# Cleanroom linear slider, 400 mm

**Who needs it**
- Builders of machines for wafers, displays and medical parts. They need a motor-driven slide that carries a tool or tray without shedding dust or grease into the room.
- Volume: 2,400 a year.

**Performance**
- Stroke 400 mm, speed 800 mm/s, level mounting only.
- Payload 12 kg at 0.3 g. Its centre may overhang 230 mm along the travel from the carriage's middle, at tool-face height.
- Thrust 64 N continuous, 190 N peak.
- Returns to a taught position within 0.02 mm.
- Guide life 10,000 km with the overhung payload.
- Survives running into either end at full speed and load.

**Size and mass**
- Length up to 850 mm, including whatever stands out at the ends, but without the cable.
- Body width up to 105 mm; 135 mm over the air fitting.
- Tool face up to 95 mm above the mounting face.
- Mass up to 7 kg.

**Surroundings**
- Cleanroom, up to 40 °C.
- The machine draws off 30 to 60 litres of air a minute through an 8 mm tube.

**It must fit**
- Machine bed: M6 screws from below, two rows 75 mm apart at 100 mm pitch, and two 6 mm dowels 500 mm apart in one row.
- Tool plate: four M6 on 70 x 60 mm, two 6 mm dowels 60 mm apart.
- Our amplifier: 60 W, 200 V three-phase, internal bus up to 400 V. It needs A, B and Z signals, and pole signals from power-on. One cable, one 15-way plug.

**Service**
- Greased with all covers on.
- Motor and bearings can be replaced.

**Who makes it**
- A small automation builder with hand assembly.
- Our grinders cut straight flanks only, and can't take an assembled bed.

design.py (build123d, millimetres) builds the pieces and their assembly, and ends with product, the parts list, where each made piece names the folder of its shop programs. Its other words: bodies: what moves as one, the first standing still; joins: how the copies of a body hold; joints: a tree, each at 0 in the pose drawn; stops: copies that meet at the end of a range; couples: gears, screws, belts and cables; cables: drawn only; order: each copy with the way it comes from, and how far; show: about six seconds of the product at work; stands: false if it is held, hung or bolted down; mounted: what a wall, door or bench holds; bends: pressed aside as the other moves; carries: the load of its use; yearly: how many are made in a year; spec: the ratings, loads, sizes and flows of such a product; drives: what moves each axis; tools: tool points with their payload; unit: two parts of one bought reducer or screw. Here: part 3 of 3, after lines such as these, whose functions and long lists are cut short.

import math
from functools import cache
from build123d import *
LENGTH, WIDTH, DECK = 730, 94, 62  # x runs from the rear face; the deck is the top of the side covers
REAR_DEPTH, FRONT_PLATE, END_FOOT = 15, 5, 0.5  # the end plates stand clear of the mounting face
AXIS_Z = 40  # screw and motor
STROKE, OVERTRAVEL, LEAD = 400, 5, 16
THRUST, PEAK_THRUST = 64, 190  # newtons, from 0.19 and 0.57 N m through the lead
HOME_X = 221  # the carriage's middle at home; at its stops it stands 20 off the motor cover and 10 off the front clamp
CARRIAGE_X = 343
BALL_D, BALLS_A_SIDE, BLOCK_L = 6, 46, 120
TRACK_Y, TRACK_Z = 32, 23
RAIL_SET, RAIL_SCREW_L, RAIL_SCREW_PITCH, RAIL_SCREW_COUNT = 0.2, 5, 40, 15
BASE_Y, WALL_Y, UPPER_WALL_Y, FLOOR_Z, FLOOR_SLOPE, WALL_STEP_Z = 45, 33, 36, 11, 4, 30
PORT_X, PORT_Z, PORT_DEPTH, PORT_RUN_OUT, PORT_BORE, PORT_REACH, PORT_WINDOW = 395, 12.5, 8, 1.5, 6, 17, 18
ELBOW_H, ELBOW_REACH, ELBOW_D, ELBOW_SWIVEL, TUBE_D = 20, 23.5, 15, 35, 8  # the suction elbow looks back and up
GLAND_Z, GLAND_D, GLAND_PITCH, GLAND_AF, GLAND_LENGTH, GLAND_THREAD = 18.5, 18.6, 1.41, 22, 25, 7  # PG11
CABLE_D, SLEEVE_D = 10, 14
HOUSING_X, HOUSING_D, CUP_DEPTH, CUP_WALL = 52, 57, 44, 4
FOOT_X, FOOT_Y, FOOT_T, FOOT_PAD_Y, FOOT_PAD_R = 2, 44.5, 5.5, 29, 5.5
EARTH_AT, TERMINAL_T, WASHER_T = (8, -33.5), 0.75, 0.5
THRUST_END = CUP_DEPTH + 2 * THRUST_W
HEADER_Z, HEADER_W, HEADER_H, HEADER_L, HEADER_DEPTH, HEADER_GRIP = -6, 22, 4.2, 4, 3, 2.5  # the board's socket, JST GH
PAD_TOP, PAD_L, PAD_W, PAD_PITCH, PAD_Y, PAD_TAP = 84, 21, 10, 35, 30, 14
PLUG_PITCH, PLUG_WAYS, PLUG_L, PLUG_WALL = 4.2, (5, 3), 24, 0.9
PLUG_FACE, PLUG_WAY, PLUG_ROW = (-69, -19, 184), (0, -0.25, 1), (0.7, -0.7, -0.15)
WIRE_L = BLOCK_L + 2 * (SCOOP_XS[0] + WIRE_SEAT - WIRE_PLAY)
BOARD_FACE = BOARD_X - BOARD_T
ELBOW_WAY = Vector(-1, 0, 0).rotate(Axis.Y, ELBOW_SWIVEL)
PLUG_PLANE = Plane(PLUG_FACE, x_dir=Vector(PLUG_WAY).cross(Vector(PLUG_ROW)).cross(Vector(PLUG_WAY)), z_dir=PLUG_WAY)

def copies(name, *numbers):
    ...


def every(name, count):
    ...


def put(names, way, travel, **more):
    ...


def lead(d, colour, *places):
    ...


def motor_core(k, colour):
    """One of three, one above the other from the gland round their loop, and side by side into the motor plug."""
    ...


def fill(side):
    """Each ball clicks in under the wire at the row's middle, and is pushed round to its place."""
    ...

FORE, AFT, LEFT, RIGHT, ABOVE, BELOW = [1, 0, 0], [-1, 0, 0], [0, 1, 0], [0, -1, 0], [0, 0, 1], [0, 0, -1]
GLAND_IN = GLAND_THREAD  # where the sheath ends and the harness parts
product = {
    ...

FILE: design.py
    # Supply, all from the controller through the 15-way plug; fuse and overload trip are in the controller, and its stop button cuts the amplifier's mains.
    #   Motor rail: 200 V three-phase, switched from the amplifier's bus of up to 400 V, 0.7 A rated and 2.1 A peak: U, V, W by the red, white and blue
    #     cores to the motor plug (600 V, 9 A).
    #   Encoder rail: 5 V, 0.07 A: supply and return, the A, B and Z pairs to the controller's counter and the three pole signals to the amplifier, by the
    #     black lead to the encoder plug. The socket's last four ways are for the rig that sets the zero.
    #   Earth: the green wire and the screen, to a screw of their own on the motor housing; base and covers follow through bare faces, threads and screw seats.
    # There is no brake, fan or limit switch. The carriage strikes and pinches at speed, so the axis works behind its machine's guard.
    "cables": [
        {"d": CABLE_D, "finish": "black rubber", "through": [["frame", [GLAND_IN, 0, GLAND_Z], AFT], ["frame", [-GLAND_LENGTH - 2, 0, GLAND_Z], AFT]]},
        {"d": SLEEVE_D, "finish": "black rubber", "through": [
            ["frame", [-GLAND_LENGTH - 1, 0, GLAND_Z], AFT], ["frame", [-56, -12, 22], [-0.9, -0.45, 0.15]], ["frame", [-90, -21, 32], [-0.9, 0.05, 0.45]],
            ["frame", [-112, 4, 76], [0.1, 0.45, 0.9]], ["frame", [-85, 3, 123], [0.55, -0.4, 0.7]], ["frame", list(PLUG_PLANE.from_local_coords((0, 0, -PLUG_L))), list(PLUG_WAY)]]},
        # Each lead has a loop, so that the rear plate comes back 40 mm for the plugs; the earth wire goes taut after the motor cores.
        *[motor_core(k, colour) for k, colour in ((-1, "red"), (0, "white"), (1, "blue"))],
        lead(3.5, "black", ([GLAND_IN, 2.2, GLAND_Z - 1], FORE), ([18, 13, 18], LEFT), ([18, 27, 33], ABOVE), ([17, 25, 45], [0, -0.3, 1]), ([15.5, 11, 56], RIGHT),
             ([15.4, 0, 45], BELOW), ([HOUSING_X + BOARD_FACE - HEADER_L - HEADER_GRIP, 0, AXIS_Z + HEADER_Z], FORE)),
        lead(2, "green", ([GLAND_IN, 0.5, GLAND_Z + 3], FORE), ([13.5, -0.5, 28], ABOVE), ([11, -4.5, 47], ABOVE), ([11, -13, 56], RIGHT), ([11, -22, 45], BELOW),
             ([20, -28, 36], FORE), ([HOUSING_X + EARTH_AT[0] - 16, EARTH_AT[1], AXIS_Z + FOOT_T + 1.65], FORE)),
    ],
    "order": [
        {"put": ["Base-1"]},
        put("Base rail-1", RIGHT, 12), put("Base rail-2", LEFT, 12),
        {"group": "carriage", "steps": [
            {"put": ["Carriage-1"]},
            put("Carriage rail-1", LEFT, 12), put("Carriage rail-2", RIGHT, 12),
            put(every("Grease plug", 2), BELOW, 10), put(every("Grease nipple", 2), FORE, 10),
            {"group": "front cap", "steps": [{"put": ["Return cap-1"]}, put(copies("Return guide", 1, 2), AFT, 12)]},
            put("@front cap", FORE, 15), put(copies("Return cap screw", 1, 2), FORE, 15),
            put(every("Ball wire", 2), AFT, WIRE_L + 5),
            {"group": "rear cap", "steps": [{"put": ["Return cap-2"]}, put(copies("Return guide", 3, 4), FORE, 12)]},
            put("@rear cap", AFT, 15), put(copies("Return cap screw", 3, 4), AFT, 15),
            *fill(1), *fill(-1)]},
        put("@carriage", FORE, LENGTH - CARRIAGE_X + BLOCK_L),
        put(every("Rail screw", RAIL_SCREW_COUNT), RIGHT, 10),  # the preload is set here
        put(["Ball screw-1", "Ball nut-1"], AFT, LENGTH), put(every("Nut screw", 4), AFT, 25),  # while the way from behind is open
        {"group": "housing", "steps": [
            {"put": ["Motor housing-1"]},
            put("Buffer-1", FORE, 10),
            *[put([f"Thrust bearing outer-{k}", f"Thrust bearing inner-{k}"], AFT, THRUST_END + 5) for k in (2, 1)],
            put("Bearing retainer-1", AFT, CUP_DEPTH + 5), put(every("Retainer screw", 4), AFT, CUP_DEPTH + 10)]},
        put("@housing", AFT, 160), put(every("Dowel", 2), ABOVE, 30), put(every("Housing screw", 4), ABOVE, 35),
        put("Spacer-1", AFT, 100), {"put": ["Key-1"], "path": [[0, 0, 4], [-70, 0, 0]]},
        put(["Stator-1", "Windings-1", "Motor socket-1"], AFT, 80), put("Stator screw-1", ABOVE, 15),
        {"group": "rotor", "steps": [{"put": ["Rotor sleeve-1"]}, put("Rotor magnet-1", AFT, 35)]},
        put("@rotor", AFT, 85), put("Locknut-1", AFT, 50),
        put(["End bearing outer-1", "End bearing inner-1"], AFT, 45),
        put("Bearing plate-1", AFT, 45), put(every("Plate screw", 4), AFT, 45),
        {"group": "hub", "steps": [{"put": ["Encoder hub-1"]}, put("Encoder magnet-1", AFT, 5)]},
        put("@hub", AFT, 40), put("Hub screw-1", ABOVE, 35),
        {"group": "board", "steps": [{"put": ["Encoder board-1"]}, put("Encoder socket-1", AFT, 5)]},
        put("@board", AFT, 25), put(every("Board screw", 2), AFT, 30),
        put("Encoder cap-1", AFT, 40), put(every("Encoder cap screw", 2), AFT, 45),
        put(["End bearing outer-2", "End bearing inner-2"], FORE, 55), put("Circlip-1", FORE, 50),
        put(every("Bracket dowel", 2), FORE, 15),
        {"group": "bracket", "steps": [{"put": ["Front bracket-1"]}, put("Buffer-2", AFT, 10)]},
        put("@bracket", FORE, 70), put(every("Front screw", 4), FORE, 15),
        put(every("Grease port plug", 2), FORE, 10),  # after greasing through them, with the carriage at the front stop
        put("Earth terminal-1", ABOVE, 25), put("Toothed washer-1", ABOVE, 25), put("Earth screw-1", ABOVE, 30),
        put("Motor plug-1", AFT, 30), put("Encoder plug-1", AFT, 10),
        {"group": "rear", "steps": [{"put": ["Rear plate-1"]}, put("Cable gland-1", AFT, 15), put("Gland nut-1", FORE, 15)]},
        put("@rear", AFT, 20), put(every("Rear screw", 4), AFT, 25),
        put("Cable plug-1", ABOVE, 10),  # loaded with its contacts once the cable is through the gland
        put("Port plug-1", RIGHT, 10),
        *[step for name, way, k in (("Left cover", LEFT, 0), ("Right cover", RIGHT, 1)) for step in (
            {"group": name.lower(), "steps": [{"put": [f"{name}-1"]}, put(f"Magnet strip-{k + 1}", ABOVE, 5)]},
            put(f"@{name.lower()}", way, 55), put(copies("Side screw", *range(6 * k + 1, 6 * k + 7)), way, 12))],
        put("Suction fitting-1", LEFT, 15),
        put(every("Strip guide", 2), ABOVE, 30), put(every("Guide screw", 4), ABOVE, 35),
        put("Seal strip-1", ABOVE, 30), put(every("Strip clamp", 2), ABOVE, 10), put(every("Clamp screw", 4), ABOVE, 15),
        put(every("End piece", 2), ABOVE, 25), put(every("End piece screw", 4), ABOVE, 25),
        put("Carriage cover-1", ABOVE, 25), put(every("Carriage cover screw", 4), ABOVE, 10),
        put("Motor cover-1", ABOVE, 15), put(every("Motor cover screw", 2), ABOVE, 30),
    ],
    "show": [
        {"move": {"travel": HOME_X - CARRIAGE_X}, "seconds": 1}, {"move": {"travel": HOME_X + STROKE - CARRIAGE_X}, "seconds": 1.6},
        {"move": {"travel": HOME_X + STROKE * 2 / 3 - CARRIAGE_X}, "seconds": 0.9}, {"move": {"travel": HOME_X - CARRIAGE_X}, "seconds": 1.4},
        {"move": {"travel": 0}, "seconds": 1},
    ],
    "carries": [{"on": ["Carriage-1"], "newtons": 120}],
    "stands": False,
    "mounted": ["Base-1"],
    "spec": {
        "grams": 5700,
        "volts": 200, "watts": 60, "mates": [["Base-1", "G1/8"], ["Base-1", "M6"], ["Carriage-1", "M6"]],
        "flows": [{"of": "air", "in": [REAR_DEPTH + PORT_X + 20, 0, TRACK_Z], "out": list(Vector(REAR_DEPTH + PORT_X, BASE_Y + ELBOW_H, PORT_Z) + ELBOW_WAY * (ELBOW_REACH - 5)), "bore": 5}],  # suction, 30 to 60 litres a minute
        "loads": [{"joint": "travel", "newtons": PEAK_THRUST},  # and the payload, overhung to the rated moment in pitch
                  {"on": "Carriage-1", "newtons": 120, "way": BELOW, "at": [CARRIAGE_X + 230, 0, PAD_TOP]}]},
}
